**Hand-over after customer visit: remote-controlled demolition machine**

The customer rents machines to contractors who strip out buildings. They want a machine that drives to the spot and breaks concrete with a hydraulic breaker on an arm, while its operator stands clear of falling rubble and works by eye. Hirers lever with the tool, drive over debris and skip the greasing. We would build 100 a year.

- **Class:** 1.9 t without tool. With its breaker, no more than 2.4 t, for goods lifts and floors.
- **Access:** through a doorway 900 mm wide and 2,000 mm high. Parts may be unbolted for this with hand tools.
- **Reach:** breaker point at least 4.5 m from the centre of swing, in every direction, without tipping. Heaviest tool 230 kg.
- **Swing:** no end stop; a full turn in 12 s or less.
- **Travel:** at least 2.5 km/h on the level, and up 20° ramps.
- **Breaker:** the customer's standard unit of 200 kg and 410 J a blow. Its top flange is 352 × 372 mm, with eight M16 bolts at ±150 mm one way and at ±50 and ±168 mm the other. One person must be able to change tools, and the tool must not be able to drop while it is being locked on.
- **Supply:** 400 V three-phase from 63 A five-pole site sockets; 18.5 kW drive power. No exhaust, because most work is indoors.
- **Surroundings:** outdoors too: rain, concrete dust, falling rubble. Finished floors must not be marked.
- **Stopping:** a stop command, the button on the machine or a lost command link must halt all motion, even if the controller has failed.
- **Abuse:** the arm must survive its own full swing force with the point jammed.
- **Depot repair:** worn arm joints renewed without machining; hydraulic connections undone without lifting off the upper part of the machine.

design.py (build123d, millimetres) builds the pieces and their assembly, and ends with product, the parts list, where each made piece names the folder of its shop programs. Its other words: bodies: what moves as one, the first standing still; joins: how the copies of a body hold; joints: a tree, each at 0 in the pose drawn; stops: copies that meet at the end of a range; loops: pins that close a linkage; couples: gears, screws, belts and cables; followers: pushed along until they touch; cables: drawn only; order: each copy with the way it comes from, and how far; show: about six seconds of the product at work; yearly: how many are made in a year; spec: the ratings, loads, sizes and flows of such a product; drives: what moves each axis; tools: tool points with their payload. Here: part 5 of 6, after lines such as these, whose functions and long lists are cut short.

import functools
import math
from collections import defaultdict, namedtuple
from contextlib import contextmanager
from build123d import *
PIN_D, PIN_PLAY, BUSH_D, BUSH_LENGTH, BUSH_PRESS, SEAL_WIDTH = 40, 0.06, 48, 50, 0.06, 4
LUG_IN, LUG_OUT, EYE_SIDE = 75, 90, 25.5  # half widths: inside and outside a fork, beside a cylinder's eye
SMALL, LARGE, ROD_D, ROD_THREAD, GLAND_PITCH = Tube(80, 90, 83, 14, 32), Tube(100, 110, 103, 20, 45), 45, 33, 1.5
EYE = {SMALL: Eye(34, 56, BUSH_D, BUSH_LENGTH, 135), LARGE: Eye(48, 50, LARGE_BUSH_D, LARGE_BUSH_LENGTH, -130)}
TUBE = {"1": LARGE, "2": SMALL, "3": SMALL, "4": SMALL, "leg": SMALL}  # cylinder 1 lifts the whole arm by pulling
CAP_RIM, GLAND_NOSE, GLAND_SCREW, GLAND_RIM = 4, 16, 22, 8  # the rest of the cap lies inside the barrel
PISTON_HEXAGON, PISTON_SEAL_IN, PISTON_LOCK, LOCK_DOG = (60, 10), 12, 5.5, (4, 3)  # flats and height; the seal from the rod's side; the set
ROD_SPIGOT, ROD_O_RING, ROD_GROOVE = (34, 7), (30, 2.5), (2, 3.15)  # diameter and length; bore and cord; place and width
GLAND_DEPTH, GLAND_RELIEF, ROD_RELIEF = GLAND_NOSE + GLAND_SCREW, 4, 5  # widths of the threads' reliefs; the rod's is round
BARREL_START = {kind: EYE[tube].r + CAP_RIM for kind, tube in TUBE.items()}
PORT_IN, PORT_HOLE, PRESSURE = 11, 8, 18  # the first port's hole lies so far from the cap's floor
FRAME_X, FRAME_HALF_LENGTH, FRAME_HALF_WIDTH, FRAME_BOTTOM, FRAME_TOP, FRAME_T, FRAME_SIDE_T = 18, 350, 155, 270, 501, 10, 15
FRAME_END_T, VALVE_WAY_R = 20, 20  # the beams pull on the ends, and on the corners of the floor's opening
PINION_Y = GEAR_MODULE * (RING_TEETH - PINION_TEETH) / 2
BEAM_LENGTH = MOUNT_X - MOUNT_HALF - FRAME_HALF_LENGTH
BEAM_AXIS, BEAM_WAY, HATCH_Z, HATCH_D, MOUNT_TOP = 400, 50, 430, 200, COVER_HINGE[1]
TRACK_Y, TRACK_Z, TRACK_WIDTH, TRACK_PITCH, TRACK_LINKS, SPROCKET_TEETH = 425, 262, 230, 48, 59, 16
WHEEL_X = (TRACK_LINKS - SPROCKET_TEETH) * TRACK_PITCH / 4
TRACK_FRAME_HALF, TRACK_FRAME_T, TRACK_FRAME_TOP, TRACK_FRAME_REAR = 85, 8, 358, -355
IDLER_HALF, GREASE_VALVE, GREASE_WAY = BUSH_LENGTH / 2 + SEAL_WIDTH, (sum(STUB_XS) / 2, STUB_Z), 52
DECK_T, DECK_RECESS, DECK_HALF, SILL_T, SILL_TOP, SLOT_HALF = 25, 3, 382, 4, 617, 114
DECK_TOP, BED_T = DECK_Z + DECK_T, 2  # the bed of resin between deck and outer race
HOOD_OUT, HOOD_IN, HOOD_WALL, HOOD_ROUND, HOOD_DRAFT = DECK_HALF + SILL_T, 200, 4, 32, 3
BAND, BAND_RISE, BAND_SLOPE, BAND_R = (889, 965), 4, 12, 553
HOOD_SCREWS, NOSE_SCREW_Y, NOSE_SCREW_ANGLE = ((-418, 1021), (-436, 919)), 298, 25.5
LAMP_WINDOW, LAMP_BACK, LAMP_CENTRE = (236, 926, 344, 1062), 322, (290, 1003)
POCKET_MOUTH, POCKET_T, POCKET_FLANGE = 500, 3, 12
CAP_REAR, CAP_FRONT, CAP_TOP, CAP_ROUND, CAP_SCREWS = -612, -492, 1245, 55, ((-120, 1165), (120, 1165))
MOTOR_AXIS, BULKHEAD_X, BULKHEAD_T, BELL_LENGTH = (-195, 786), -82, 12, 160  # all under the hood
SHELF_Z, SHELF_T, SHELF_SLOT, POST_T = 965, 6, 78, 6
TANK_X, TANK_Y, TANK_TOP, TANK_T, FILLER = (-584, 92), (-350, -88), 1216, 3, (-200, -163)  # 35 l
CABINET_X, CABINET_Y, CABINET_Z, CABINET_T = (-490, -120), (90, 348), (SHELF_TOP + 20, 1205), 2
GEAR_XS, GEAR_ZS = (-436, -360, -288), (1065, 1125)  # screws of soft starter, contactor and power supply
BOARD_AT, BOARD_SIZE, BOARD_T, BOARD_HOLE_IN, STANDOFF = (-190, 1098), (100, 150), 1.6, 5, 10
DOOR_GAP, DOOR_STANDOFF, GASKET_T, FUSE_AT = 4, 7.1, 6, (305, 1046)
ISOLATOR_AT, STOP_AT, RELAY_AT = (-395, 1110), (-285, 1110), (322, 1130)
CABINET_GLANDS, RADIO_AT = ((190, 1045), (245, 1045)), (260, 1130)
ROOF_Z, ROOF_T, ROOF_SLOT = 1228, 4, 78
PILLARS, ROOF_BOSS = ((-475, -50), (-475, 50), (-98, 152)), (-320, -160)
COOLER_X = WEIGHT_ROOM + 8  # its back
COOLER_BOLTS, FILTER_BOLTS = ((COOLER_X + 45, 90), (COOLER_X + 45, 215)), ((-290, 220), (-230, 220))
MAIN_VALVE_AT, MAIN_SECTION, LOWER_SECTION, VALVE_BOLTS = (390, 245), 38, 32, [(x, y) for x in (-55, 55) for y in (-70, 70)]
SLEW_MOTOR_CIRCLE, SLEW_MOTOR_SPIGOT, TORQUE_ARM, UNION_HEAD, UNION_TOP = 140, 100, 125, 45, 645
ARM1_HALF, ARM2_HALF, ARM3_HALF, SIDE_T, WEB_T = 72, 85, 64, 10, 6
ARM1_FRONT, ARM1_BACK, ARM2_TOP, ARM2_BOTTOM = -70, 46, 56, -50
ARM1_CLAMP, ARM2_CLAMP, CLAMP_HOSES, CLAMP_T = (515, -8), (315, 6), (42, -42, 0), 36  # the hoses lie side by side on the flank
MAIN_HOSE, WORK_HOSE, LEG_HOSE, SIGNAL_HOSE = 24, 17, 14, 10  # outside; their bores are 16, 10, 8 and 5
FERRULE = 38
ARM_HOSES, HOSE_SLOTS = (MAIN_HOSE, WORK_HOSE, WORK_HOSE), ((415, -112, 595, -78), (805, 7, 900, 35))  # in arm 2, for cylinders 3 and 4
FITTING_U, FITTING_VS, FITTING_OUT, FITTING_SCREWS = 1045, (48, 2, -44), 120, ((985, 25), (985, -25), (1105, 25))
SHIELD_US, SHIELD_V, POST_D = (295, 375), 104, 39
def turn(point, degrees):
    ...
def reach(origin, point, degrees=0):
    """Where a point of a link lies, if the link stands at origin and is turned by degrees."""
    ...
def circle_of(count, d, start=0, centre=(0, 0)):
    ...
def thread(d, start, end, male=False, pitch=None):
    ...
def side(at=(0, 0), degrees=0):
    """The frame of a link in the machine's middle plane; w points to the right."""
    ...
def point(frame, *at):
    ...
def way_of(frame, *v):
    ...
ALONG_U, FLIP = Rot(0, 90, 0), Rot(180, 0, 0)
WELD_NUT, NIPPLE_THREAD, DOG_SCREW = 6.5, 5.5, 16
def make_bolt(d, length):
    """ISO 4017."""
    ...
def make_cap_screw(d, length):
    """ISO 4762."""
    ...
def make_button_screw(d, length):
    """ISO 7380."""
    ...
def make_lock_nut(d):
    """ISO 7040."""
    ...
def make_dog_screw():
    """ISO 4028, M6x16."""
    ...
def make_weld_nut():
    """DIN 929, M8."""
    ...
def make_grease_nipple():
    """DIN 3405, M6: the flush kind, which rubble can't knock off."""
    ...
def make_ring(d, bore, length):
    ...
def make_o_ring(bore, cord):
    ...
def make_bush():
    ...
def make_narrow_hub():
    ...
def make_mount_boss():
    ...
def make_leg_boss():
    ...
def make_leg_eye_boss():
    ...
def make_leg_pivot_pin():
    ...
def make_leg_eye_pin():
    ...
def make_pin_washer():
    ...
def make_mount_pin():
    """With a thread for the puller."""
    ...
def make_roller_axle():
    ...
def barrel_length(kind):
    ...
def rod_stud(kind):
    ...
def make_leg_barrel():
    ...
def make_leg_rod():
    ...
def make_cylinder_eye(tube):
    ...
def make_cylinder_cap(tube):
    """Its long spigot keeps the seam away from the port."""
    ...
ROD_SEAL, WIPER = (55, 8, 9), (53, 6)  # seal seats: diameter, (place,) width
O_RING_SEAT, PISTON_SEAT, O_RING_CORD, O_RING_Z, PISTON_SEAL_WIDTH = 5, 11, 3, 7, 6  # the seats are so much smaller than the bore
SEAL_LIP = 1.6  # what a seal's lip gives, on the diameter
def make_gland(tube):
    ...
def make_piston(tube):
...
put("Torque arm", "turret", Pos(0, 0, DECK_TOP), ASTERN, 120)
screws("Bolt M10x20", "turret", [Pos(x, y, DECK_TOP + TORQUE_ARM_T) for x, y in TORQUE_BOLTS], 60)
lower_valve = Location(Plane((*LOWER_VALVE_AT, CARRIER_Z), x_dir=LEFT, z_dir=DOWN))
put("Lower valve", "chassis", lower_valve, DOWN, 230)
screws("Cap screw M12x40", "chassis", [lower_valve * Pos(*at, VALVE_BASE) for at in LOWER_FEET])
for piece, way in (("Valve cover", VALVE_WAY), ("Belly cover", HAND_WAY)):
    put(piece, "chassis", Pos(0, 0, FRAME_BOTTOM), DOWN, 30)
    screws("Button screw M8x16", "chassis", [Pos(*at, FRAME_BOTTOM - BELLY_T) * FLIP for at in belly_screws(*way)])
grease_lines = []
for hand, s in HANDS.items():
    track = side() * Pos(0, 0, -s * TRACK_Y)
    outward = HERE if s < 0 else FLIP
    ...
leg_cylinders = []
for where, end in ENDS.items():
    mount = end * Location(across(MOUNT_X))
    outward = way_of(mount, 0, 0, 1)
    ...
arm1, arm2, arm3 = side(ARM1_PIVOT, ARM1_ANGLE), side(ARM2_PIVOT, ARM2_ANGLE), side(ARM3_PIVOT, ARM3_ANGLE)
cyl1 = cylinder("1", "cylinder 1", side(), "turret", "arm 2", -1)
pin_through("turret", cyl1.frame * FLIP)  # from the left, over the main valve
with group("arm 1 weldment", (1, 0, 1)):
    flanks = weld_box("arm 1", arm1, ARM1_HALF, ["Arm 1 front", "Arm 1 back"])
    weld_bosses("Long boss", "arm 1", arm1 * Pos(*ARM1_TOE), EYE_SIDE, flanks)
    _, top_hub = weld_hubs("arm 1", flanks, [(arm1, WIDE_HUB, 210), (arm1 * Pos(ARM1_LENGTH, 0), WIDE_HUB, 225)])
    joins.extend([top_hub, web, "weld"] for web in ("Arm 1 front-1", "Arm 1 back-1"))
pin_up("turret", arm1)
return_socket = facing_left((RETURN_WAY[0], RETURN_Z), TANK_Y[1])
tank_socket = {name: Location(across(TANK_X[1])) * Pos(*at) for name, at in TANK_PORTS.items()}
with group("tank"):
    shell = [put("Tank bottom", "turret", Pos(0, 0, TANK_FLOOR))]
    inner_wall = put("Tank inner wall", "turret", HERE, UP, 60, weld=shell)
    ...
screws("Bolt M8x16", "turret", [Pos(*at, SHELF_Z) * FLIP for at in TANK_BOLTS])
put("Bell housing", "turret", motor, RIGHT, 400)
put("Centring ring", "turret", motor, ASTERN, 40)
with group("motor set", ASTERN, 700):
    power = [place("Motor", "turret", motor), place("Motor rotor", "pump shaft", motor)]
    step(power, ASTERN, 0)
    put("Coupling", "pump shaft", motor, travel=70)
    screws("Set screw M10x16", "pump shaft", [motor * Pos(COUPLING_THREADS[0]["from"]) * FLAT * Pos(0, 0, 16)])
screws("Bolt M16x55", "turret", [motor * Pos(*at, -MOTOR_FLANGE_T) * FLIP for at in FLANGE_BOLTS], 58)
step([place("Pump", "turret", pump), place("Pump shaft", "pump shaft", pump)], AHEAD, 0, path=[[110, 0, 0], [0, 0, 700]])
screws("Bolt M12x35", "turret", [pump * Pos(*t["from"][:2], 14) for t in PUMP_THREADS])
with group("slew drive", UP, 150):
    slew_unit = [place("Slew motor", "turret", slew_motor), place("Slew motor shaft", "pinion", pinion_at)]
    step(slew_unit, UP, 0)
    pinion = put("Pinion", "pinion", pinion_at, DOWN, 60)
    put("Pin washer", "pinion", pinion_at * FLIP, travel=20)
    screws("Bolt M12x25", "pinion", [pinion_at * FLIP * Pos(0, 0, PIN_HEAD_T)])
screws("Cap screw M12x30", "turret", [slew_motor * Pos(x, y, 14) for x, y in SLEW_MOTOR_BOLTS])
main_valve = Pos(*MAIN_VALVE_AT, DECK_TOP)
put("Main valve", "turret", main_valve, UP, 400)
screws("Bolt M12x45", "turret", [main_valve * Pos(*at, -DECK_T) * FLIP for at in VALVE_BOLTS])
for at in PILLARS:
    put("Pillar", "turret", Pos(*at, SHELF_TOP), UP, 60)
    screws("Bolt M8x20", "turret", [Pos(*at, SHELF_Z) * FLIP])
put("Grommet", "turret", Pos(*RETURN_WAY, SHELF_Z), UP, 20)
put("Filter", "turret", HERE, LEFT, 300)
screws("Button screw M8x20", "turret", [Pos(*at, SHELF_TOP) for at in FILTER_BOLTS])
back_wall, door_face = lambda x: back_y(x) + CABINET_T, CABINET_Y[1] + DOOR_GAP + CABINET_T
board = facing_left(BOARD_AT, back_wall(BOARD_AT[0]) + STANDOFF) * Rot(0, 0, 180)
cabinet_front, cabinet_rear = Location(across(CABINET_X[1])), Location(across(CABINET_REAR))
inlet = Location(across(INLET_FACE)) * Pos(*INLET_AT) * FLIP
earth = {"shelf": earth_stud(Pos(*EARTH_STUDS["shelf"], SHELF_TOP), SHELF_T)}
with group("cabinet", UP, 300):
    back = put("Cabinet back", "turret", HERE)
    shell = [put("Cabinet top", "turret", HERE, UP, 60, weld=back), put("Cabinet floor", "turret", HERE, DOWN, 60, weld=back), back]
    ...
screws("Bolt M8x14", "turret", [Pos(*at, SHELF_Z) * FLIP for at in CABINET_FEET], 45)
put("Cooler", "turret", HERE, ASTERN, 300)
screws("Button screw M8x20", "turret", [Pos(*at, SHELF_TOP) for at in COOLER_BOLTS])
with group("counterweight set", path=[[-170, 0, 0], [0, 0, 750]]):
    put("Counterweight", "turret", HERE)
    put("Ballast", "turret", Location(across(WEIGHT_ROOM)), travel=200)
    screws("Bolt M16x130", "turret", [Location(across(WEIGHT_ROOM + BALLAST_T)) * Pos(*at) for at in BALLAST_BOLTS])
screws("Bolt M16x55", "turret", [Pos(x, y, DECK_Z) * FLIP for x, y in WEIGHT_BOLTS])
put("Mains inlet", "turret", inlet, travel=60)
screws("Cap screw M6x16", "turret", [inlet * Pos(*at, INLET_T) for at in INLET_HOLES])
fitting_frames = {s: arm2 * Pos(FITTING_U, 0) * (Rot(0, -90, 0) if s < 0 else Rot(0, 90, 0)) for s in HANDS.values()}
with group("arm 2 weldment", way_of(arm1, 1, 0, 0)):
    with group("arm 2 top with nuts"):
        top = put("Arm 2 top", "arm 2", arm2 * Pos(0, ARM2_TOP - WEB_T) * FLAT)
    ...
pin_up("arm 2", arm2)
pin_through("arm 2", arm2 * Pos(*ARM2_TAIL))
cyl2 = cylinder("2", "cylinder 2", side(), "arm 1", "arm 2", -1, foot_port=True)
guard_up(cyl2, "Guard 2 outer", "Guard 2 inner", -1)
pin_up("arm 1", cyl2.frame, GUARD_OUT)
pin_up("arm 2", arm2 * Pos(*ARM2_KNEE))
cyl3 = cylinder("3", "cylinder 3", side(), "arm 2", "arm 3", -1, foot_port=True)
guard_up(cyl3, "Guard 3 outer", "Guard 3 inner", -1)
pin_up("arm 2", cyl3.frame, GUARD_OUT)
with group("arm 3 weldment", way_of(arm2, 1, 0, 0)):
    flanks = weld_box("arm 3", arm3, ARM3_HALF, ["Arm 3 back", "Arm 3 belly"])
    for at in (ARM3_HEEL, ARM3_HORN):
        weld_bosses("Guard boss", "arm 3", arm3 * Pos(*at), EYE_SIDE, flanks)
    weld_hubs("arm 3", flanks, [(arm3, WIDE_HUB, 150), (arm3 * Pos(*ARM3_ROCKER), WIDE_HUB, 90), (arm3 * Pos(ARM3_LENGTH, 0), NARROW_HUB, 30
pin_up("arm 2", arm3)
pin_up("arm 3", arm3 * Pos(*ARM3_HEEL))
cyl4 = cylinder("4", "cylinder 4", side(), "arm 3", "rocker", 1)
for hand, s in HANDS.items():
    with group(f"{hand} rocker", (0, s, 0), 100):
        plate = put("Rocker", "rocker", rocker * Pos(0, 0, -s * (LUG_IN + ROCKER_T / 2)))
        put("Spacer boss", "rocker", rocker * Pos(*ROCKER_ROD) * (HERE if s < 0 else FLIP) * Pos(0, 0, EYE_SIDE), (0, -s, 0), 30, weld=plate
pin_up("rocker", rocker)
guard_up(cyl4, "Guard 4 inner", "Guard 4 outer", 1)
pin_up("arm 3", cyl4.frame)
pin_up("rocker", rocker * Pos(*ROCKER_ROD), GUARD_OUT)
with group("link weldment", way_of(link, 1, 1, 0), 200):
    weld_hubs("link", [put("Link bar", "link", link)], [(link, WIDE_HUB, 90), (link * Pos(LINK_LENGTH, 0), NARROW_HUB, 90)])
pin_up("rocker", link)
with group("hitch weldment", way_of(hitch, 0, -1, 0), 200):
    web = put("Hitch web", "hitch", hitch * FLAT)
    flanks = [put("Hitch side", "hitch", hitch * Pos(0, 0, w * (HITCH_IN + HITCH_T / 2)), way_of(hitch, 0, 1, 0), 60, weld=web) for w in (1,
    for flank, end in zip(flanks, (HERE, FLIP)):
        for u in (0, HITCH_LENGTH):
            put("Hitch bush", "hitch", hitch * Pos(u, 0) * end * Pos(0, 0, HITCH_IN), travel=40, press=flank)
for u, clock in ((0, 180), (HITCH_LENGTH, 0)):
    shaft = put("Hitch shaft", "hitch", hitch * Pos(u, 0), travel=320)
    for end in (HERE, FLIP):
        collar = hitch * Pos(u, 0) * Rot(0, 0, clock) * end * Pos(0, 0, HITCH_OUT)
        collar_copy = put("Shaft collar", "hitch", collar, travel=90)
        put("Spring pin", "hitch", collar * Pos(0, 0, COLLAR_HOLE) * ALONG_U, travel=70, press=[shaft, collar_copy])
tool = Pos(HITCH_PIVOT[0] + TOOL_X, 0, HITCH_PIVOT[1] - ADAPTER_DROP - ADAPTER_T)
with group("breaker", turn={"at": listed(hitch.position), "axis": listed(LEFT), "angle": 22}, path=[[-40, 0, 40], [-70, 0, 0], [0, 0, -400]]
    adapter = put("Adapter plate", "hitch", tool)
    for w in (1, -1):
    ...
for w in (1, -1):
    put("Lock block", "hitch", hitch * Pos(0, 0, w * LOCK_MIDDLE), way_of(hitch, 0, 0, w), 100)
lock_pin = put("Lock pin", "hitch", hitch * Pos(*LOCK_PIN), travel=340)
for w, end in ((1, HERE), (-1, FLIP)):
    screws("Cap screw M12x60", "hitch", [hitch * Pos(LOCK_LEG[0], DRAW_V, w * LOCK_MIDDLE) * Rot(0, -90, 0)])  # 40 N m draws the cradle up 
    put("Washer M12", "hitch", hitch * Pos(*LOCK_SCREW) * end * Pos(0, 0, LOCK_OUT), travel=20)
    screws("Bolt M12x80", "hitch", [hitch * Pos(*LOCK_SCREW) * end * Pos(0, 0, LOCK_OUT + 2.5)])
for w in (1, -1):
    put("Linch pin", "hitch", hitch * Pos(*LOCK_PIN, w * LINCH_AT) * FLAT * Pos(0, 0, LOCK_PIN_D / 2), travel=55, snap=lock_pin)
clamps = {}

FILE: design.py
for hand, s in HANDS.items():
    outward = HERE if s < 0 else FLIP
    for body, frame, at, half in (("arm 1", arm1, ARM1_CLAMP, ARM1_HALF), ("arm 2", arm2, ARM2_CLAMP, ARM2_HALF)):
        seat = frame * Pos(*at) * Rot(0, 90 + 90 * s, 0) * Pos(0, 0, half)
        put("Hose clamp", body, seat, travel=30)
        screws("Cap screw M8x45", body, [seat * Pos(0, v, CLAMP_T) for v in CLAMP_SCREWS])
        clamps[body, s] = frame * Pos(*at, -s * (half + CLAMP_T / 2))
    with group(f"{hand} fitting block", (0, s, 0), 100):
        plate = put("Fitting plate", "arm 2", arm2 * Pos(0, 0, -s * (ARM2_HALF + 3)))
        wall = put("Fitting wall", "arm 2", fitting_frames[s], (0, s, 0), 60, weld=plate)
        put("Fitting shield", "arm 2", arm2 * Pos(0, FITTING_TOP, -s * (ARM2_HALF + 43)) * FLAT, travel=60, weld=[plate, wall])
    screws("Bolt M10x16", "arm 2", [arm2 * Pos(*at) * outward * Pos(0, 0, ARM2_HALF + 6) for at in FITTING_SCREWS])
    for v in FITTING_VS:
        put("Coupler", "arm 2", arm2 * Pos(FITTING_U + 6, v, -s * FITTING_OUT) * ALONG_U, travel=100)
for u in SHIELD_US:
    put("Shield post", "arm 2", arm2 * Pos(u, ARM2_TOP) * FLAT, travel=30)
put("Hose shield", "arm 2", arm2, way_of(arm2, 0, 1, 0), 60)
screws("Bolt M8x65", "arm 2", [arm2 * Pos(u, SHIELD_V + 4) * FLAT for u in SHIELD_US])

# ---------------------------------------------------------------- covers
cap_seats = [Pos(CAP_REAR + HOOD_WALL, y, z) * Rot(0, -90, 0) for y, z in CAP_SCREWS]
with group("roof weldment", path=[[0, 0, 110], [-700, 0, 0]]):
    roof = put("Roof", "turret", HERE)
    for at in cap_seats:
        put("Weld nut", "turret", at * Pos(0, 0, -ROOF_T) * FLIP, travel=10, weld=roof)
screws("Button screw M8x12", "turret", [Pos(*at, ROOF_Z + ROOF_T) for at in (*PILLARS, ROOF_BOSS)])
put("Breather", "turret", Pos(*FILLER, TANK_TOP + NECK_HEIGHT), travel=40)
put("Rear cap", "turret", HERE, ASTERN, 200)
for at in cap_seats:
    screw_cover("turret", at)
lamps = {}
for hand, s in HANDS.items():
    lamps[s] = Pos(LAMP_BACK, s * LAMP_CENTRE[0], LAMP_CENTRE[1]) * Location(Plane.YZ)
    with group(f"{hand} hood half", (0, s, 0), 400):
        shell = put(f"{hand.capitalize()} hood", "turret", side())
        put(f"{hand.capitalize()} lamp pocket", "turret", side(), ASTERN, 200, glue=shell)
        step([place("Work lamp", "turret", lamps[s]), place("Work lamp glass", "turret", lamps[s])], AHEAD, 200)
        for at in (lamps[s] * Pos(*t["from"][:2], -POCKET_T) * FLIP for t in LAMP_THREADS):
            put("Washer M6", "turret", at, travel=10)
            screws("Bolt M6x16", "turret", [at * Pos(0, 0, 1.6)])
    for at, rise in zip(HOOD_SCREWS, (0, BAND_RISE)):
        screw_cover("turret", on_flank(at, s, DECK_HALF + rise))
    screw_cover("turret", tab_seat(s)[0] * Pos(0, 0, BAND_RISE))


# ================================================================ hoses and cables
def lead(d, *stations, finish="black rubber"):
    """Stations are (body, place). A place that is a frame is a port or a guide, passed along its z; the last port is entered against it."""
    spots = [at.position if isinstance(at, Location) else Vector(at) for _, at in stations]
    through = []
    for k, (body, at) in enumerate(stations):
        before, after = spots[k] - spots[max(k - 1, 0)], spots[min(k + 1, len(spots) - 1)] - spots[k]
        way = before.normalized() + after.normalized() if before.length and after.length else before + after
        if isinstance(at, Location):
            way = way_of(at, 0, 0, 1) * (-1 if k == len(spots) - 1 else 1)
        through.append([body, listed(spots[k]), listed(way.normalized())])
    cables.append({"d": d, "finish": finish, "through": through})


def ferrule(d, body, port):
    lead(d + 6, (body, port), (body, port * Pos(0, 0, FERRULE) * FLIP), finish="zinc steel")


def on(body, frame, *spots):
    return [(body, point(frame, *at)) for at in spots]


def facing(at, way):
    return Location(Plane(at, z_dir=way))


def inboard(*spots):
    return [("turret", at) for at in spots]


def main_port(name, clock=None):
    return "turret", main_valve * valve_port(*MAIN_PORTS[name], clock=clock)


def port_x(name):
    return MAIN_VALVE_AT[0] + MAIN_PORTS[name][0]


def lower_port(name, clock=None):
    return "chassis", lower_valve * valve_port(*LOWER_PORTS[name], clock=clock)


def below(*spots):
    return [("chassis", at) for at in spots]


def union_port(clock, z):
    return facing((*turn((62 if clock % 180 else 70, 0), clock), z), (*turn((1, 0), clock), 0))


# ---------------------------------------------------------------- oil: tank, pump, valves, filter, cooler, tank
# The pump gives 62 l/min; movements get 18 MPa, slewing 14.6, the breaker 15. Above 16 MPa its limiter cuts the flow back to the motor's 18.5 kW.
(PUMP_Y, PUMP_Z), PUMP_X = MOTOR_AXIS, BULKHEAD_X + PUMP_FACE
WAY_Z, FILTER_X, FILTER_Y, FILTER_Z = DECK_TOP + 45, sum(x for x, _ in FILTER_BOLTS) / 2, FILTER_BOLTS[0][1], SHELF_Z - 35
RETURN_HOSE, at_socket = 28, lambda name, out=SOCKET_LENGTH: tank_socket[name] * Pos(0, 0, out)
lead(46, *inboard(at_socket("suction", SOCKET_LENGTH + 14), facing((PUMP_X + 178, PUMP_Y, PUMP_Z + 56), UP)))
lead(MAIN_HOSE, *inboard(facing((PUMP_X + 178, PUMP_Y, PUMP_Z - 56), DOWN), (235, -175, 672), facing((port_x("P"), -70, WAY_Z), LEFT)), main_port("P"))
lead(RETURN_HOSE, main_port("T"), *inboard((85, 285, 860), (-70, 255, 880), facing((FILTER_X + 55, FILTER_Y, FILTER_Z), AHEAD)))
lead(RETURN_HOSE, *inboard(facing((FILTER_X - 55, FILTER_Y, FILTER_Z), ASTERN), facing((COOLER_X + 93, 295, 905), AHEAD)))
lead(RETURN_HOSE, *inboard(facing((COOLER_X + 93, 75, 695), AHEAD), (-390, 62, 738), (-388, 28, 840), facing((*RETURN_WAY, SHELF_Z), UP), return_socket * Pos(0, 0, SOCKET_LENGTH)))
lead(WORK_HOSE, main_port("slew A"), *inboard((262, 228, 818), (150, 240, 812), facing((30, PINION_Y + 60, 805), AHEAD)))
lead(WORK_HOSE, main_port("slew B"), *inboard((262, 300, 818), (150, 308, 815), facing((30, PINION_Y + 82, 805), AHEAD)))
# The pump's leak oil goes straight to the tank, and the valve block signals the load to its regulator.
lead(WORK_HOSE, *inboard(facing((PUMP_X + 60, PUMP_Y - 25, PUMP_Z + 56), UP), (185, -285, 960), (180, -308, 1055), at_socket("pump leak")))
behind_cheeks = [(84, 268, 728), (74, 180, 702), (22, 106, 706), (-16, 25, 725), (-25, -70, 699), (30, -153, 653), (140, -250, 660)]
lead(SIGNAL_HOSE, main_port("LS", 180), *inboard(*behind_cheeks, facing((PUMP_X + 100, PUMP_Y - 78, PUMP_Z - 20), DOWN)))

# ---------------------------------------------------------------- oil: through the union to tracks and legs
# The union carries pressure and return, the lower valve's load signal up to the main one, and the travel motors' leak oil up to the tank.
for name, y in (("T back", 22), ("P on", -22)):
    lead(MAIN_HOSE, main_port(name), *inboard(facing((port_x(name), y + port_x(name) - UNION_HEAD, WAY_Z), RIGHT), facing((UNION_HEAD, y, 625), AHEAD)))
lead(SIGNAL_HOSE, main_port("LS in", 270), *inboard((108, 144, 718), (0, 78, 722), facing((20, 20, UNION_TOP), UP)))
under_bell = [(-7, -57, 698), (26, -157, 614), (177, -255, 683), (240, -335, 900), (215, -320, 1105)]
lead(LEG_HOSE, *inboard(facing((-20, -5, UNION_TOP), UP), *under_bell, at_socket("lower leak")))
# The lower valve's ends are undone from below, under its cover; the union's lie over the hand hole, and the hoses go round to them.
lead(MAIN_HOSE, lower_port("P", -90), *below((-16, 126, 321), (-143, 107, 361), (-156, 38, 436), union_port(180, 474)))
lead(MAIN_HOSE, lower_port("T", -90), *below((7, 125, 296), (-145, 107, 311), (-166, 39, 393), union_port(180, 440)))
lead(SIGNAL_HOSE, lower_port("LS", -90), *below((11, 87, 378), (-98, 69, 393), (-107, 25, 398), union_port(180, 400)))
PAST_UNION = {
    "right track A": [(11, -107, 338), (-171, -110, 324)],
    "right track B": [(10, -109, 310), (-170, -110, 301)],
    "left track A": [(-6, 78, 308), (-173, 129, 327)],
    "left track B": [(-2, 102, 297), (-159, 98, 289)],
    "rear right leg A": [(13, -72, 356), (-171, -52, 374)],
    "rear right leg B": [(13, -72, 336), (-171, -52, 353)],
    "rear left leg A": [(8, 70, 354), (-170, 38, 365)],
    "rear left leg B": [(39, 84, 323), (-167, 48, 335)],
}
for hand, s in HANDS.items():
    y, z = DRIVE_HOSE_HOLE
    motor_port = lambda x, z: facing((x - WHEEL_X, s * (TRACK_Y - TRACK_FRAME_HALF - 88), TRACK_Z + z), (0, -s, 0))
    for name, up in ((f"{hand} track A", 10), (f"{hand} track B", -10)):
        way = [facing((FRAME_REAR, s * y, z + up), ASTERN), (-450 - up, s * (160 - up), 282 + up), motor_port(-2 * up, 8)]
        lead(WORK_HOSE, lower_port(name, -90), *below(*PAST_UNION[name], *way))
    way = [(-150, s * 50, 335 + 12 * s), facing((FRAME_REAR, s * (y - 14), z), ASTERN), (-470, s * 140, 255)]
    lead(SIGNAL_HOSE, *below(union_port(180, 345 + 15 * s), *way, motor_port(0, -18)))
# The legs' hoses lie side by side in a loose wave in their beam, from which a leg draws 100 mm as it folds.
LEG_WAVE, LEG_LANES = ((140, 78), (340, -98)), (8, 40)  # crest and trough: along the beam, above its axis; hoses A and B from the middle
for where, half, cyl in leg_cylinders:
    end, s = 1 if where == "front" else -1, math.copysign(1, cyl.frame.position.Y)
    for which, port, up, lane in zip("AB", cyl.ports, (-8 * end, 8 * end), LEG_LANES):
        name = cyl.barrel.replace("cylinder barrel", which)
        way = [*PAST_UNION[name], (FRAME_REAR + FRAME_END_T, s * (18 - up / 2), 364 + up)] if end < 0 else [(FRAME_FRONT - FRAME_END_T, 12 * s - 14, 366 + up)]
        in_beam = [(x, lane, z) for x, z in LEG_WAVE] + [(BEAM_LENGTH, LEG_LANES[0], 0)]
        guides = [facing((FRAME_X + end * (FRAME_HALF_LENGTH + x), s * y, BEAM_AXIS + z + up), (end, 0, 0)) for x, y, z in in_beam]
        aside = -38 * end * way_of(half, 0, 0, 1).X
        beside = [] if which == "A" else on(cyl.barrel, cyl.frame, (45, -92, aside / 2), (112, -54, 0.9 * aside), (160, -38, aside), (230, -52, aside / 2))
        lead(LEG_HOSE, lower_port(name, 90 * end), *below(*way, *guides), *beside, (cyl.barrel, port))
for valve, wall in grease_lines:
    inside = point(wall, GREASE_WAY, TRACK_Z, 0)
    lead(8, *below(valve * Pos(0, 0, -20) * FLIP, (30, (valve.position.Y + inside.Y) / 2 - 25 * way_of(valve, 0, 0, 1).Y, 290), facing(inside - (30, 0, 0), AHEAD), facing(inside, AHEAD), wall * Pos(25, TRACK_Z, 40) * ALONG_U))

# ---------------------------------------------------------------- oil: cylinders 1 and 2
# Cylinder 1's hoses swing in wide bows beside its foot; that to the rod side is tied along the barrel from there.
lead(WORK_HOSE, main_port("cylinder 1 A"), *inboard((270, 257, 1009), (195, 339, 994), (138, 305, 874)), *on(cyl1.barrel, cyl1.frame, (183, -33, -101)), (cyl1.barrel, cyl1.ports[0]))
lead(WORK_HOSE, main_port("cylinder 1 B"), *inboard((295, 299, 872), (185, 291, 886), (122, 237, 860)), *on(cyl1.barrel, cyl1.frame, (106, 40, -66), (287, 52, -42)), (cyl1.barrel, cyl1.ports[1]))
# Those of cylinders 2 and 4 arch down to the cheek's slot and go round under arm 1's hub, where its swing asks least of them.
UNDER_HUB = {
    "cylinder 2 A": [(365, 200, 836), (261, 151, 745), (283, 110, 670), (325, 63, 646), (473, 41, 600)],
    "cylinder 2 B": [(400, 213, 849), (264, 182, 814), (215, 164, 696), (232, 121, 655), (295, -7, 685), (445, -48, 581)],
    "cylinder 4 A": [(341, 173, 832), (228, 157, 746), (217, 105, 665), (291, 6, 660), (427, 18, 614)],
    "cylinder 4 B": [(321, 231, 846), (199, 174, 728), (187, 99, 661), (271, -4, 674), (427, -13, 613)],
}
under_hub = lambda name: [main_port(name), *inboard(*UNDER_HUB[name])]
lead(WORK_HOSE, *under_hub("cylinder 2 A"), (cyl2.barrel, cyl2.ports[0]))
lead(WORK_HOSE, *under_hub("cylinder 2 B"), *on(cyl2.barrel, cyl2.frame, (13, 38, 50), (143, 46, 48), (380, 44, 38)), (cyl2.barrel, cyl2.ports[1]))

# From each port of cylinder 1 to its side of the piston.
rooms = (EYE[LARGE].r + LARGE.cap + 2 * PORT_IN, 0, 0), (BARREL_START["1"] + barrel_length("1") - GLAND_DEPTH - 2 * PORT_IN, (LARGE.bore + ROD_D) / 4, 0)
flows = [{"of": "oil", "bar": 10 * PRESSURE, "in": listed(point(port, 0, 0, -2)), "out": listed(point(cyl1.frame, *room)), "bore": 6} for port, room in zip(cyl1.ports, rooms)]
pressures = [{"in": f"{barrel_name(kind)}-1", "bar": 10 * PRESSURE} for kind in TUBE]

# ---------------------------------------------------------------- oil: up the arm to cylinders 3 and 4 and the breaker
# The hoses slide in their clamps, and draw what the joints need from their bows in the turret.
ARM_BOWS = {  # for each hose of a flank: its places in the turret, and one on arm 1
    -1: [((340, -233, 617), (461, -196, 715), (352, -6, 90)), ((329, -227, 654), (477, -185, 814), (312, -64, 93)), ((347, -211, 665), (470, -132, 775), (328, -30, 85))],
    1: [
        ((250, 178, 735), (396, 120, 683), (456, 97, 761), (425, 28, -91)),
        ((291, 177, 731), (461, 153, 655), (487, 190, 810), (299, -119, -89)),
        ((324, 175, 731), (449, 139, 681), (495, 112, 726), (322, -85, -85)),
    ],
}
# From the unions to the breaker nothing holds the hoses. Their slack lets arm 3 open fully at any tilt, and bows out sideways
TOOL_BOWS = {-1: ((1375, -280, 2160), (1380, -275, 2122)), 1: ((1182, 138, 2240), (1186, 142, 2208))}  # of the bare hoses, before the wrap
WRAP_MOUTHS = {-1: ((1430, -320, 2010), (-0.35, 0, -1)), 1: ((1255, 195, 2285), (1, 1, 0.5))}  # where each wrap begins, and its way there
WRAP_LOOPS = {
    -1: [(1325, -280, 1870), (1165, -185, 1780), (1045, -145, 1655), (1025, -140, 1490), (1120, -145, 1365), (1285, -165, 1318), (1470, -195, 1308)],
    1: [(1365, 305, 2300), (1460, 360, 2205), (1530, 335, 2045), (1645, 240, 1910), (1770, 170, 1770), (1828, 165, 1590), (1795, 195, 1419)],
}
crimped = [(WORK_HOSE, cyl2.barrel, cyl2.ports[1])]
for (s, which), cyl3_port in zip(zip(HANDS.values(), "BA"), cyl3.ports):
    inlets = [("arm 2", arm2 * Pos(FITTING_U - 64, v, -s * FITTING_OUT) * ALONG_U * FLIP) for v in FITTING_VS]
    inside = on("arm 1", arm1, (-14, -50, -15 * s), (110, -38, -15 * s), (330, -20, -13 * s), (690, -20, -17 * s), (832, -21, -19 * s))
    inside += on("arm 2", arm2, (121, 2, -23 * s), (260, 23, -30 * s), (760, 18, -48 * s), (860, 22, -84 * s))
    lead(WORK_HOSE, *under_hub(f"cylinder 4 {which}"), *inside, inlets[0])
    to_slot = on("arm 2", arm2, (405, -39, -112 * s), (495, -84, -104 * s), (566, -86, -58 * s))
    to_port = on(cyl3.barrel, cyl3.frame, (-10, 40, -54 * s)) if s < 0 else on(cyl3.barrel, cyl3.frame, (-10, 40, -54 * s), (194, 44, -52 * s))
    ends = (
        [*on("arm 2", arm2, (520, 30, -108 * s), (780, -18, -116 * s)), inlets[1]],
        [*to_slot, *to_port, (cyl3.barrel, cyl3_port)],
        [*on("arm 2", arm2, (630, -39, -135 * s), (790, -72, -122 * s)), inlets[2]],
    )
    for section, d, out, (*bow, rise), end in zip(ARM_SECTIONS, ARM_HOSES, CLAMP_HOSES, ARM_BOWS[s], ends):
        over_joint = [*on("arm 1", arm1, (720, 32 + 0.8 * out, -s * (ARM1_HALF + 31))), *on("arm 2", arm2, (86 - out, 0.65 * out - 36, -s * (ARM2_HALF + 30)))]
        foot = [main_port(f"{section} B"), *inboard(facing((port_x(f"{section} B"), -LUG_OUT, WAY_Z), RIGHT))] if s < 0 else [main_port(f"{section} A", -58)]
        guides = [(body, clamps[body, s] * Pos(0, out) * ALONG_U) for body in ("arm 1", "arm 2")]
        lead(d, *foot, *inboard(*bow), *on("arm 1", arm1, rise), guides[0], *over_joint, guides[1], *end)
    outlets = [("arm 2", arm2 * Pos(FITTING_U + 131, v, -s * FITTING_OUT) * ALONG_U) for v in FITTING_VS]
    over = [("arm 2", (1190, s * 122, 2290)), ("arm 2", (1340, s * 124, 2318)), ("arm 3", (1487, s * 118, 2243))]
    if s < 0:
        lead(WORK_HOSE, outlets[0], *over, *on(cyl4.barrel, cyl4.frame, (215, -48, 105), (320, -42, 55)), (cyl4.barrel, cyl4.ports[1]))
    else:
        lead(WORK_HOSE, outlets[0], *over, *on(cyl4.barrel, cyl4.frame, (242, -21, -171), (293, -32, -102), (212, -55, -25)), (cyl4.barrel, cyl4.ports[0]))
    # The middle union feeds the breaker; the lowest serves other tools, and its hose is parked on a blind port.
    (top, onward), hang = WRAP_MOUTHS[s], WRAP_LOOPS[s]
    low = point(tool, -114, -200, 62) if s < 0 else point(tool, 28, 205, 84)
    into = (low - hang[-1]).normalized()
    sag = [("arm 3", at) for at in hang[:-2]] + [("hitch", at) for at in hang[-2:]]
    lead(42, ("arm 2", facing(top, onward)), *sag, ("hitch", facing(low, -into)), finish="#fda80c plastic")
    for outlet, d, bow, x in zip(outlets[1:], (MAIN_HOSE, WORK_HOSE), TOOL_BOWS[s], (TOOL_HOSE[0] + 38, TOOL_HOSE[0] - 18)):
        lead(d, outlet, ("arm 2", bow), ("arm 2", facing(top, -Vector(onward))))
        crimped.append((d, "hitch", tool * Pos(x, s * 106, -112) * Rot(-s * 32, 0, 0)))
        lead(d, ("hitch", facing(low, into)), *on("hitch", tool, (x, s * TOOL_HOSE[1], -8)), crimped[-1][1:])
    crimped += [(d, *inlet) for d, inlet in zip((WORK_HOSE, MAIN_HOSE, WORK_HOSE), inlets)]
for end in crimped:
    ferrule(*end)

# ---------------------------------------------------------------- electrics
# The cores that run together are drawn as one lead, and eight leads share one gland with a split insert
# 400 V, three phases, 35 A: inlet, isolator, fused contactor, soft starter, motor; 6 mm2. A 6 A breaker feeds the power supply from the isolator.
# Earth goes from the inlet to the cabinet's stud, and from there to the door, to the turret, and in its cable to the motor.
# 24 V 20 A from the power supply to J1 of the board, fuse 15 A; the board makes 5 V for its controller and CAN driver.
# Stop circuit: the button's two contacts, each in series with one of the receiver's stop relays, feed the two channels of the safety relay.
# The receiver's relays open at the operator's stop and when the radio link fails; the contactor's mirror contact must close before a restart.
# J2, safety relay: 24 V over a quick fuse of 6.3 A, and back through its 8 A contacts to the contactor's coil and both valve blocks, 4.4 A.
# So a stop halts the motor and lets all spools spring to centre, whatever the controller does.
# J3, contactor coil and soft starter's run input, 0.4 A. J4, main valve, and J5, lower valve: 24 V 2 A and CAN each.
# J5 has a quick fuse of 3.15 A of its own, for the 8 A slip ring and the lead below it.
# The brakes of slew and tracks are spring applied, and the oil that drives their motors opens them.
# J6, radio receiver: 24 V and CAN. J7, lamps, 1.7 A. J8, cooler fan, 4.2 A. J9, oil level and temperature, filter switch, motor thermistors.
PLUG_ROW, EARTH = 38, "#7fb52a plastic"
PLUGS = {name: (PLUG_ROW, y) for name, y in (("J1", 50), ("J2", 25), ("J3", 0), ("J8", -25), ("J7", -50))}
PLUGS |= {name: (-PLUG_ROW, y) for name, y in (("J6", 45), ("J4", 15), ("J5", -15), ("J9", -45))}
plug = {name: board * Pos(*at, BOARD_T) for name, at in PLUGS.items()}
GEAR_Z = sum(GEAR_ZS) / 2
starter, contactor, supply = ([facing((x, back_wall(x) + depth - 36, GEAR_Z + hand * (high / 2 - 9)), LEFT) for hand in (1, -1)] for x, high, depth in zip(GEAR_XS, (140, 140, 125), (170, 130, 125)))
isolator, stop = (facing((x, door_face - depth, z), RIGHT) for (x, z), depth in ((ISOLATOR_AT, 70), (STOP_AT, 48)))

power_gland, signal_gland = (cabinet_front * Pos(*at) for at in CABINET_GLANDS)
relay_in, relay_out = (relay * Pos(0, y, 64) for y in (-36, 36))
radio_way = cabinet_front * Pos(*reach(RADIO_AT, (0, -25))) * FLIP
lead(10, *inboard(inlet * Pos(0, 0, -24) * FLIP, (-495, 268, 1173), (-425, 303, 1179), facing((ISOLATOR_AT[0] - 10, door_face - 40, ISOLATOR_AT[1] + 32), UP)))
lead(10, *inboard(Pos(18, 0, 28) * isolator, (-364, 232, 1158), contactor[0]))
lead(10, *inboard(contactor[1], (-353, 268, 1034), (-392, 290, 1034), (-426, 270, 1034), starter[1]))
lead(7, *inboard(facing((ISOLATOR_AT[0] - 28, FUSE_AT[0] + 16, FUSE_AT[1] + 45), ASTERN), fuse * Pos(16, 34, 24)))
lead(7, *inboard(fuse * Pos(-16, 34, 24), (-423, 273, 1102), (-369, 270, 1154), (-321, 256, 1158), supply[0]))
terminal_box = facing((BULKHEAD_X - 150, 10, PUMP_Z), LEFT)
down_to_motor = [(-40, 165, 985), (-42, 145, 900), (-90, 130, 850), (-185, 105, PUMP_Z + 8)]
lead(16, *inboard(Pos(-26, 0, 0) * starter[1], (-427, 278, 1010), (-270, 261, 1012), (-190, 185, 1043), power_gland, *down_to_motor, terminal_box))
lead(6, *inboard(inlet * Pos(0, 18, -24) * FLIP, (-488, 266, 1147), (-423, 278, 1115), (-327, 283, 1073), (-228, 304, 1051), earth["cabinet"][1]), finish=EARTH)
lead(5, *inboard(earth["cabinet"][1], (-185, 300, 1060), earth["door"][1]), finish=EARTH)
lead(6, *inboard(earth["cabinet"][0], (-88, 322, 1025), earth["shelf"][0]), finish=EARTH)
lead(6, *inboard(supply[1], (-262, 258, 1052), (-229, 212, 1114), plug["J1"]))
lead(6, *inboard(stop, (-262, 280, 1135), (-235, 300, 1168), relay_in * Pos(-13, 0, 0)))
lead(6, *inboard(radio_way, (-172, 261, 1135), (-215, 280, 1171), (-214, 307, 1176), relay_in))
lead(5, *inboard(Pos(-16, 0, 0) * contactor[1], (-330, 262, 1050), (-250, 300, 1080), relay_out))
lead(6, *inboard(relay_out * Pos(-13, 0, 0), (-238, 275, 1090), (-232, 190, 1118), plug["J2"]))
lead(5, *inboard(Pos(16, 0, 0) * contactor[1], (-298, 268, 1057), (-235, 228, 1088), plug["J3"]))
lead(6, *inboard(radio_way, (-156, 200, 1125), plug["J6"]))
outgoing = [
    ("J4", [(-40, 280, 980), (70, 340, 850), facing((MAIN_VALVE_AT[0] - 175, MAIN_VALVE_AT[1] + 100, DECK_TOP + 120), UP)]),
    ("J5", [(-40, 190, 975), (-50, 105, 860), (-40, 60, 730), facing((-25, 28, UNION_TOP), UP)]),
    ("J7", [(100, 270, 1010), lamps[1] * Pos(0, -38, 0) * FLIP]),
    ("J7", [(-48, 150, 965), (-58, 85, 830), (-55, 20, 700), (-35, -82, 668), (10, -170, 620), (170, -345, 700), (270, -320, 940), lamps[-1] * Pos(0, -38, 0) * FLIP]),
    ("J8", [(-42, 225, 960), (-76, 195, 875), (-190, 145, 820), (-300, 152, 800), facing((COOLER_X + 163, 185, 800), AHEAD)]),
    ("J9", [(-42, 262, 965), (-76, 275, 905), facing((FILTER_X + 55, FILTER_Y + 30, FILTER_Z - 10), AHEAD)]),
    ("J9", [(-42, 205, 960), (-76, 165, 870), (-170, 120, PUMP_Z - 15), terminal_box * Pos(30, 0, 0)]),
    ("J9", [(-52, 160, 965), (-62, 90, 820), (-60, 20, 685), (-45, -82, 662), (0, -180, 612), (150, -350, 690), (255, -330, 960), (215, -260, 1085), at_socket("switch", 42)]),
]
for (name, way), at in zip(outgoing, [(0, 0), *circle_of(7, 16)]):
    lead(6, *inboard(plug[name], point(signal_gland, at[0] - 20, at[1], -45), signal_gland * Pos(*at, -8), signal_gland * Pos(*at, 20), *way))
lead(6, *below(union_port(60, 440), (78, 112, 440), (125, 130, 438), (235, 130, 425), (268, 110, 410), lower_valve * Pos(LOWER_SECTIONS["left track"] + 14, 90, 80) * ALONG_U))


# ================================================================ product
S355, YELLOW, GREY, BLACK, ZINC = "structural steel S355", "#fda80c paint", "#a3a6a8 paint", "#1b1d20 paint", "zinc steel"


def made(material, finish, *names, **more):
    return {name: {"folder": name.lower().replace(" ", "_"), "material": material, "finish": finish, **more} for name in names}


def bought(what, material, finish, grams, threads=(), **more):
    return {"bought": what, "material": material, "finish": finish, "grams": grams, **({"threads": list(threads)} if threads else {}), **more}


def socket_thread(d, male=False):
    return [thread(d, (0, 0, 0), (0, 0, SOCKET_LENGTH), male, 2)]


def strokes(*out):
    return {f"cylinder {k} stroke": mm for k, mm in enumerate(out, 1)}


STANDARDS = {"Bolt": "ISO4017", "Cap screw": "ISO4762", "Button screw": "ISO7380", "Set screw": "ISO4026", "Lock nut": "ISO7040"}
STANDARDS |= {"Washer": "ISO7089", "Clinch standoff": "STANDOFF"}
TRAVEL_DRIVE = "hydraulic travel motor with planetary gearbox 33:1, brake valve and face seal, 1100 N m"
SLEW_RING = "sealed four-point ball slewing bearing 616 x 56, internal gear module 5, 90 teeth"
SLEW_DRIVE = "hydraulic orbital motor 250 cm3 with spring-applied brake 700 N m and crossover relief valves set to 14.6 MPa"
UNION = "hydraulic rotary union, 4 passages (pressure, return, load signal, leak oil), with slip ring 4 x 24 V 8 A"
MOTOR = "three-phase motor IEC 160 B5, 400 V 18.5 kW 1460 rpm, with thermistors"
PUMP = "load-sensing axial piston pump 45 cm3 with torque limiter set to 120 N m, 25 MPa, SAE B"
BREAKER = "hydraulic breaker 200 kg: percussion cylinder of 410 J with 65 mm point"
LAMP = "work lamp 24 V 20 W"
ISOLATOR = "isolator switch, three poles, 400 V 63 A"
STOP = "emergency stop button 24 V 10 A, two opening contacts"
GLAND_THREADS = {tube: [thread(tube.thread, (0, 0, GLAND_NOSE + 3), (0, 0, GLAND_DEPTH - GLAND_RELIEF), True, GLAND_PITCH)] for tube in (SMALL, LARGE)}
BARREL_THREADS = {kind: [thread(tube.thread, (0, 0, barrel_length(kind) - GLAND_SCREW + GLAND_RELIEF), (0, 0, barrel_length(kind)), pitch=GLAND_PITCH)] for kind, tube in TUBE.items()}
ROD_THREADS = {kind: [thread(ROD_THREAD, (0, 0, -ROD_SPIGOT[1] - ROD_RELIEF), (0, 0, -rod_stud(kind)), True, 2)] for kind in TUBE}
PISTON_THREADS = {tube: [thread(ROD_THREAD, (0, 0, 0), (0, 0, tube.piston - ROD_SPIGOT[1] - 1.5), pitch=2)] for tube in (SMALL, LARGE)}

pieces = {
    **made(S355, GREY, "Frame floor", "Frame side", "Frame end", "Ring seat", "Seat rib", "Beam top", "Beam bottom", "Valve carrier"),
    **made(S355, GREY, "Wing", "Wing gusset", "Wing tube", "Stub plate", "Stub axle"),
    **made(S355, GREY, "Track frame side", "Track frame top", "Drive plate", "Drive rib", "Tensioner wall", "Yoke rail", "Axle tube", "Clamp bar"),
    **made(S355, GREY, "Valve cover", "Belly cover"),
    **made(S355, GREY, "Mount front", "Mount back", "Mount floor", "Mount top", "Mount boss", "Hatch"),
    **made(S355, GREY, "Deck", "Cheek", "Cheek boss", "Cheek tie", "Bulkhead", "Shelf", "Post", "Cover pad", "Sill", "Right corner", "Left corner", "Hood tab", "Torque arm"),
    **made(S355, YELLOW, "Leg side", "Leg other side", "Leg belly", "Leg toe plate", "Leg boss", "Leg eye boss", "Foot", "Leg cover"),
    **made(S355, YELLOW, "Arm 1 side", "Arm 1 front", "Arm 1 back", "Arm 2 side", "Arm 2 top", "Arm 2 bottom", "Arm 3 side", "Arm 3 back", "Arm 3 belly"),
    **made(S355, YELLOW, "Wide hub", "Narrow hub", "Long boss", "Guard boss", "Spacer boss", "Fork boss", "Tail boss", "Boss web", "Link bar", "Hitch side", "Hitch web"),
    **made("alloy steel 42CrMo4", YELLOW, "Rocker"),
    **made("alloy steel 42CrMo4", BLACK, "Adapter hook"),
    **made(S355, BLACK, "Guard 2 outer", "Guard 2 inner", "Guard 3 outer", "Guard 3 inner", "Guard 4 outer", "Guard 4 inner", "Yoke"),
    **made(S355, BLACK, "Adapter plate", "Cradle cap", "Hose shield", "Shield post", "Roof", *STUDS),
    **made(S355, ZINC, "Fitting plate", "Fitting wall", "Fitting shield", "Lock block", "Shaft collar", "Pin washer", "Pillar", "Centring ring"),
    **made(S355, BLACK, "Cylinder cap", "Large cylinder cap", "Cylinder eye", "Large cylinder eye"),
    **made(S355, BLACK, "Foot port", threads=[FOOT_PORT_THREAD]),
    **{name: piece for kind in TUBE for name, piece in made(S355, BLACK, barrel_name(kind), threads=BARREL_THREADS[kind]).items()},
    **{name: piece for kind in TUBE for name, piece in made(S355, "chrome", rod_name(kind), threads=ROD_THREADS[kind]).items()},
    **made("cast iron", "cast iron", "Gland", threads=GLAND_THREADS[SMALL]),
    **made("cast iron", "cast iron", "Large gland", threads=GLAND_THREADS[LARGE]),
    **made("cast iron", "cast iron", "Piston", threads=PISTON_THREADS[SMALL]),
    **made("cast iron", "cast iron", "Large piston", threads=PISTON_THREADS[LARGE]),
    **made("alloy steel 42CrMo4", ZINC, "Arm pin", "Long arm pin", "Large pin", "Cone sleeve", "Large cone sleeve", "Cone nut"),
    **made("alloy steel 42CrMo4", ZINC, "Lock pin", "Leg pivot pin", "Leg eye pin", "Mount pin", "Hitch shaft", "Roller axle", "Idler axle"),
    **made("alloy steel 42CrMo4", "blackened steel", "Pinion", "Hitch bush"),
    **made("steel C45", BLACK, "Roller", "Idler", "Sprocket"),
    **made("phosphor bronze", "phosphor bronze", "Bush", "Large bush"),
    **made("mild steel S235", BLACK, "Tank top", "Tank bottom", "Tank inner wall", "Tank outer wall", "Tank baffle", "Tank boss", "Manhole ring", "Manhole cover"),
    **made("mild steel S235", BLACK, "Filler neck", threads=[thread(NECK_THREAD, (0, 0, NECK_HEIGHT - NECK_SCREW), (0, 0, NECK_HEIGHT), True, 2)]),
    **made("steel DC01", GREY, "Cabinet back", "Cabinet top", "Cabinet floor", "Cabinet front", "Cabinet door"),
    **made("mild steel S235", GREY, "Cabinet rear", "Inlet tube", "Inlet plate"),
    **made("cast iron", GREY, "Counterweight"),
    **made("mild steel S235", GREY, "Ballast"),
    **made("ASA", "#fda80c plastic", "Right hood", "Left hood"),
    **made("PC", "#fda80c plastic", "Right lamp pocket", "Left lamp pocket"),
    **made("ASA", "#a3a6a8 plastic", "Rear cap"),
    **made("rubber NR", "black rubber", "Foot pad"),
    **made("rubber CR", "black rubber", "Flap"),
    **made("foam", "black rubber", "Door gasket"),
    **made("FR4", "green plastic", "Control board"),
    **{name: {"bought": STANDARDS[name.rpartition(" ")[0]] + " " + name.rpartition(" ")[2]} for name in places if name.rpartition(" ")[0] in STANDARDS},
    "Dust seal": bought("pin dust seal 40 x 48 x 4", "rubber NBR", "black rubber", 6),
    "Rod seal": bought("rod seal 45 x 55 x 9", "rubber NBR", "black rubber", 8),
    "Wiper": bought("metal-cased wiper 45 x 53 x 6", "rubber NBR", "black rubber", 10),
    "Piston seal": bought("piston seal 80 x 69 x 6", "rubber NBR", "black rubber", 10),
    "Large piston seal": bought("piston seal 100 x 89 x 6", "rubber NBR", "black rubber", 13),
    "Gland O-ring": {"bought": "ORING 75x3"},
    "Large gland O-ring": {"bought": "ORING 95x3"},
    "Rod O-ring": {"bought": "ORING 30x2.5"},
    "Piston screw": bought("set screw with dog point ISO 4028 M6x16", "steel", "blackened steel", 2, [thread(6, (0, 0, 0), (0, 0, LOCK_DOG[1] - DOG_SCREW), True)]),
    "Ring bed": bought("steel-filled epoxy chocking resin for slewing bearings, poured", "resin", "dark grey plastic", 300),
    "Cylinder port": bought("weld-on elbow port G3/8 for 90 mm tube", "steel", BLACK, 140, port_threads(SMALL)),
    "Large cylinder port": bought("weld-on elbow port G3/8 for 110 mm tube", "steel", BLACK, 140, port_threads(LARGE)),
    "Burst valve": bought("hose-burst valve, screw-in cartridge G3/8, 50 MPa", "steel", "steel", 12, [thread(G38, (0, 0, 0), (0, 0, BURST_LENGTH), True, G38_PITCH)]),
    "Track": bought("rubber track 230 x 48 x 59", "rubber NR", "#242424 rubber", 52000),
    "Travel motor": bought(TRAVEL_DRIVE, "cast iron", BLACK, 15000, DRIVE_THREADS),
    "Travel hub": bought(TRAVEL_DRIVE, "cast iron", "#5c5e60 paint", 11000, DRIVE_HUB_THREADS),
    "Tensioner": bought("track tensioner with grease cylinder and recoil spring", "steel", BLACK, 2500, TENSIONER_THREADS),
    "Grease valve": bought("fill and release valve M12 for a track tensioner", "steel", ZINC, 30, [thread(12, (0, 0, 0), (0, 0, -20), True)]),
    "Slew inner ring": bought(SLEW_RING, "alloy steel 42CrMo4", "steel", 24000),
    "Slew outer ring": bought(SLEW_RING, "alloy steel 42CrMo4", "#c4c6c8 paint", 24000, RING_THREADS),
    "Slew motor": bought(SLEW_DRIVE, "cast iron", BLACK, 16000),
    "Slew motor shaft": bought(SLEW_DRIVE, "steel", "steel", 1300, SLEW_SHAFT_THREADS),
    "Union body": bought(UNION, "cast iron", BLACK, 15000, UNION_THREADS),
    "Union spindle": bought(UNION, "steel", "steel", 8000),
    "Motor": bought(MOTOR, "cast iron", "#3b566e paint", 100000),
    "Motor rotor": bought(MOTOR, "steel", "steel", 38000),
    "Coupling": bought("jaw coupling size 42, bored 42 and 25.4 with keyways", "cast iron", "steel", 3000, COUPLING_THREADS),
    "Bell housing": bought("bell housing IEC 160 to SAE B", "aluminium", "aluminium", 4500, BELL_THREADS),
    "Pump": bought(PUMP, "cast iron", BLACK, 20000),
    "Pump shaft": bought(PUMP, "steel", "steel", 1500),
    "Main valve": bought("load-sensing valve block, inlet and 7 sections with 24 V actuators, load-holding and relief valves, 18 MPa", "cast iron", BLACK, 42000, VALVE_THREADS),
    "Lower valve": bought("load-sensing valve block for tracks and legs, inlet and 6 sections with 24 V actuators and load-holding valves", "cast iron", BLACK, 32000),
    "Cooler": bought("oil cooler with fan 24 V 100 W", "aluminium", "#2c2e30 paint", 11000, COOLER_THREADS),
    "Filter": bought("return filter 10 um with clogging switch", "aluminium", "aluminium", 3000, FILTER_THREADS),
    "Tank socket": bought("weld-on socket M30x2", "steel", BLACK, 90, socket_thread(SOCKET_THREAD)),
    "Suction socket": bought("weld-on socket M42x2", "steel", BLACK, 120, socket_thread(SUCTION_THREAD)),
    "Level switch": bought("oil level and temperature switch 24 V, M30x2", "brass", "brass", 300, socket_thread(SOCKET_THREAD, True)),
    "Strainer": bought("suction strainer 125 um for 80 l/min, M42x2", "steel", ZINC, 400, socket_thread(SUCTION_THREAD, True)),
    "Sight glass": bought("oil sight glass M30x2", "brass", "brass", 70, socket_thread(SOCKET_THREAD, True)),
    "Manhole gasket": bought("flat gasket 130 x 182 x 2, eight holes", "rubber NBR", "black rubber", 30),
    "Drain plug": bought("screw plug DIN 908 M30x2 with bonded seal", "steel", ZINC, 90, socket_thread(SOCKET_THREAD, True)),
    "Breather": bought("filler cap with breather, M56x2", "steel", "chrome", 250, [thread(NECK_THREAD, (0, 0, 0), (0, 0, -21), pitch=2)]),
    "Lifting eye": bought("weld-on lifting eye 2 t", "steel", GREY, 350),
    "Soft starter": bought("soft starter 400 V 18.5 kW with overload and phase-sequence control", "PC V0", "dark grey plastic", 1800, GEAR_THREADS),
    "Contactor": bought("contactor 40 A with fuses and mirror contact, coil 24 V", "PA6-GF30 V0", "light grey plastic", 1000, GEAR_THREADS),
    "Circuit breaker": bought("circuit breaker, three poles, 400 V 6 A", "PA6-GF30 V0", "light grey plastic", 350, GEAR_THREADS),
    "Safety relay": bought("two-channel safety relay 24 V, contacts 8 A, with contactor feedback", "PA6-GF30 V0", "yellow plastic", 300, GEAR_THREADS),
    "Power supply": bought("power supply 400 V to 24 V 480 W", "aluminium", "aluminium", 1200, GEAR_THREADS),
    "Isolator": bought(ISOLATOR, "PA6-GF30 V0", "grey plastic", 250, PANEL_THREADS[0]),
    "Isolator handle": bought(ISOLATOR, "PA6-GF30 V0", "red plastic", 50, PANEL_THREADS[1]),
    "Stop contacts": bought(STOP, "PA6-GF30 V0", "grey plastic", 50, PANEL_THREADS[0]),
    "Stop button": bought(STOP, "PA6-GF30 V0", "red plastic", 40, PANEL_THREADS[1]),
    "Mains inlet": bought("mains inlet IEC 60309, 400 V 63 A, five poles, with flange seal", "PA6 V0", "red plastic", 550),
    "Radio receiver": bought("radio receiver 24 V with CAN output, two stop relays and antenna", "PC", "black plastic", 600, RADIO_THREADS),
    "Cable gland": bought("cable gland M32x1.5", "PA6", "black plastic", 30, [thread(32, (0, 0, 0), (0, 0, -10), True, 1.5)]),
    "Gland nut": bought("lock nut M32x1.5", "PA6", "black plastic", 5, [thread(32, (0, 0, -CABINET_T), (0, 0, -CABINET_T - 6), pitch=1.5)]),
    "Cover collar": bought("flanged spacer M8, 12 x 4, flange 24", "steel", "blackened steel", 8),
    "Weld nut": bought("hexagon weld nut DIN 929 M8", "steel", "steel", 6, [thread(8, (0, 0, 0), (0, 0, WELD_NUT))]),
    "Grease nipple": bought("flush grease nipple DIN 3405 M6", "steel", ZINC, 2, [thread(6, (0, 0, 0), (0, 0, -NIPPLE_THREAD), True)]),
    "Idler bush": bought("self-lubricating bronze bush with graphite plugs 40 x 48 x 50", "phosphor bronze", "phosphor bronze", 220),
    "Grommet": bought("push-in rubber grommet 50 x 36 x 6", "rubber NBR", "black rubber", 15),
    "Rubber mount": bought("rubber mount 40 x 20, M8", "rubber NR", "black rubber", 60, MOUNT_THREADS),
    "Standoff": bought("hexagon spacer M3x10", "brass", "brass", 2, [thread(3, (0, 0, 0), (0, 0, STANDOFF))]),
    "Work lamp": bought(LAMP, "PA6-GF30", "black plastic", 350, LAMP_THREADS),
    "Work lamp glass": bought(LAMP, "glass", "#dfe3e6 plastic", 100),
    "Hose clamp": bought("hose guide block for three hoses side by side", "PA6", "#d9d9d4 plastic", 170),
    "Coupler": bought("bulkhead union M24x1.5 with flat-face coupling ISO 16028, size 12", "steel", ZINC, 600, [thread(24, (0, 0, 0), (0, 0, -16), True, 1.5)]),
    "Spring pin": bought("spring pin ISO 8752 10x60", "spring steel", "blackened steel", 23),
    "Linch pin": bought("ball detent pin 6 x 50 with ring", "steel", ZINC, 16),
    "Breaker": bought(BREAKER, "ductile iron", YELLOW, 183000),
    "Breaker point": bought(BREAKER, "tool steel", "blackened steel", 16000),
}


def copies(piece, shape):
    return [at * shape for at in places[piece]]


if __name__ == "__main__":
    assembly = Compound(
        children=[
            *copies("Frame floor", make_frame_floor()),  # Frame floor
            *copies("Frame side", make_frame_side()),  # Frame side
            *copies("Frame end", make_frame_end()),  # Frame end
            *copies("Valve carrier", make_valve_carrier()),  # Valve carrier
            *copies("Wing", make_wing()),  # Wing
            *copies("Wing gusset", make_wing_gusset()),  # Wing gusset
            *copies("Wing tube", make_wing_tube()),  # Wing tube
            *copies("Stub plate", make_stub_plate()),  # Stub plate
            *copies("Bolt M16x180", make_bolt(16, 180)),  # Bolt M16x180
            *copies("Stub axle", make_stub_axle()),  # Stub axle
            *copies("Ring seat", make_ring_seat()),  # Ring seat
            *copies("Seat rib", make_seat_rib()),  # Seat rib
            *copies("Beam bottom", make_beam_bottom()),  # Beam bottom
            *copies("Beam top", make_beam_top()),  # Beam top
            *copies("Track frame top", make_track_frame_top()),  # Track frame top
            *copies("Tensioner wall", make_tensioner_wall()),  # Tensioner wall
            *copies("Track frame side", make_track_frame_side()),  # Track frame side
            *copies("Yoke rail", make_yoke_rail()),  # Yoke rail
            *copies("Drive plate", make_drive_plate()),  # Drive plate
            *copies("Drive rib", make_drive_rib()),  # Drive rib
            *copies("Axle tube", make_axle_tube()),  # Axle tube

            *copies("Yoke", make_yoke()),  # Yoke
            *copies("Tensioner", make_tensioner()),  # Tensioner
            *copies("Grease valve", make_grease_valve()),  # Grease valve
            *copies("Idler", make_idler()),  # Idler
            *copies("Idler bush", make_ring(BUSH_D + BUSH_PRESS, PIN_D + BUSH_PRESS, BUSH_LENGTH)),  # Idler bush
            *copies("Idler axle", make_idler_axle()),  # Idler axle
            *copies("Bolt M16x45", make_bolt(16, 45)),  # Bolt M16x45
            *copies("Bolt M16x35", make_bolt(16, 35)),  # Bolt M16x35
            *copies("Roller", make_roller()),  # Roller
            *copies("Bush", make_bush()),  # Bush
            *copies("Dust seal", make_ring(BUSH_D, PIN_D - SEAL_LIP, SEAL_WIDTH)),  # Dust seal
            *copies("Roller axle", make_roller_axle()),  # Roller axle
            *copies("Travel motor", make_travel_motor()),  # Travel motor
            *copies("Travel hub", make_travel_hub()),  # Travel hub
            *copies("Bolt M12x40", make_bolt(12, 40)),  # Bolt M12x40
            *copies("Bolt M12x30", make_bolt(12, 30)),  # Bolt M12x30
            *copies("Sprocket", make_sprocket()),  # Sprocket
            *copies("Bolt M12x35", make_bolt(12, 35)),  # Bolt M12x35
            *copies("Track", make_track()),  # Track
            *copies("Clamp bar", make_clamp_bar()),  # Clamp bar
            *copies("Bolt M20x45", make_bolt(20, 45)),  # Bolt M20x45
            *copies("Mount floor", make_mount_floor()),  # Mount floor
            *copies("Mount front", make_mount_front()),  # Mount front
            *copies("Mount boss", make_mount_boss()),  # Mount boss
            *copies("Mount back", make_mount_back()),  # Mount back
            *copies("Mount top", make_mount_top()),  # Mount top
            *copies("Narrow hub", make_narrow_hub()),  # Narrow hub
            *copies("Grease nipple", make_grease_nipple()),  # Grease nipple
            *copies("Flap", make_flap()),  # Flap
            *copies("Leg barrel", make_leg_barrel()),  # Leg barrel
            *copies("Cylinder cap", make_cylinder_cap(SMALL)),  # Cylinder cap
            *copies("Cylinder eye", make_cylinder_eye(SMALL)),  # Cylinder eye
            *copies("Cylinder port", make_port(SMALL)),  # Cylinder port
            *copies("Foot port", make_foot_port()),  # Foot port
            *copies("Burst valve", make_ring(G38, PORT_HOLE, BURST_LENGTH)),  # Burst valve
            *copies("Leg rod", make_leg_rod()),  # Leg rod
            *copies("Gland", make_gland(SMALL)),  # Gland
            *copies("Rod seal", make_ring(ROD_SEAL[0], ROD_D - SEAL_LIP, ROD_SEAL[2])),  # Rod seal
            *copies("Wiper", make_ring(WIPER[0], ROD_D - SEAL_LIP, WIPER[1])),  # Wiper
            *copies("Gland O-ring", make_o_ring(SMALL.bore - O_RING_SEAT, O_RING_CORD)),  # Gland O-ring
            *copies("Piston", make_piston(SMALL)),  # Piston
            *copies("Rod O-ring", make_o_ring(*ROD_O_RING)),  # Rod O-ring
            *copies("Piston screw", make_dog_screw()),  # Piston screw
            *copies("Piston seal", make_piston_seal(SMALL)),  # Piston seal
            *copies("Mount pin", make_mount_pin()),  # Mount pin
            *copies("Leg side", make_leg_side()),  # Leg side
            *copies("Leg belly", make_leg_belly()),  # Leg belly
            *copies("Leg toe plate", make_leg_toe_plate()),  # Leg toe plate
            *copies("Leg other side", make_leg_other_side()),  # Leg other side
            *copies("Leg boss", make_leg_boss()),  # Leg boss
            *copies("Leg eye boss", make_leg_eye_boss()),  # Leg eye boss
            *copies("Foot", make_foot()),  # Foot
            *copies("Foot pad", make_foot_pad()),  # Foot pad
            *copies("Button screw M10x30", make_button_screw(10, 30)),  # Button screw M10x30
            *copies("Lock nut M10", make_lock_nut(10)),  # Lock nut M10
            *copies("Leg pivot pin", make_leg_pivot_pin()),  # Leg pivot pin
            *copies("Pin washer", make_pin_washer()),  # Pin washer
            *copies("Bolt M12x25", make_bolt(12, 25)),  # Bolt M12x25
            *copies("Leg eye pin", make_leg_eye_pin()),  # Leg eye pin
            *copies("Leg cover", make_leg_cover()),  # Leg cover
            *copies("Weld nut", make_weld_nut()),  # Weld nut
            *copies("Hatch", make_hatch()),  # Hatch
            *copies("Button screw M8x16", make_button_screw(8, 16)),  # Button screw M8x16
            *copies("Cover collar", make_cover_collar()),  # Cover collar
            *copies("Lower valve", make_lower_valve()),  # Lower valve
            *copies("Cap screw M12x40", make_cap_screw(12, 40)),  # Cap screw M12x40
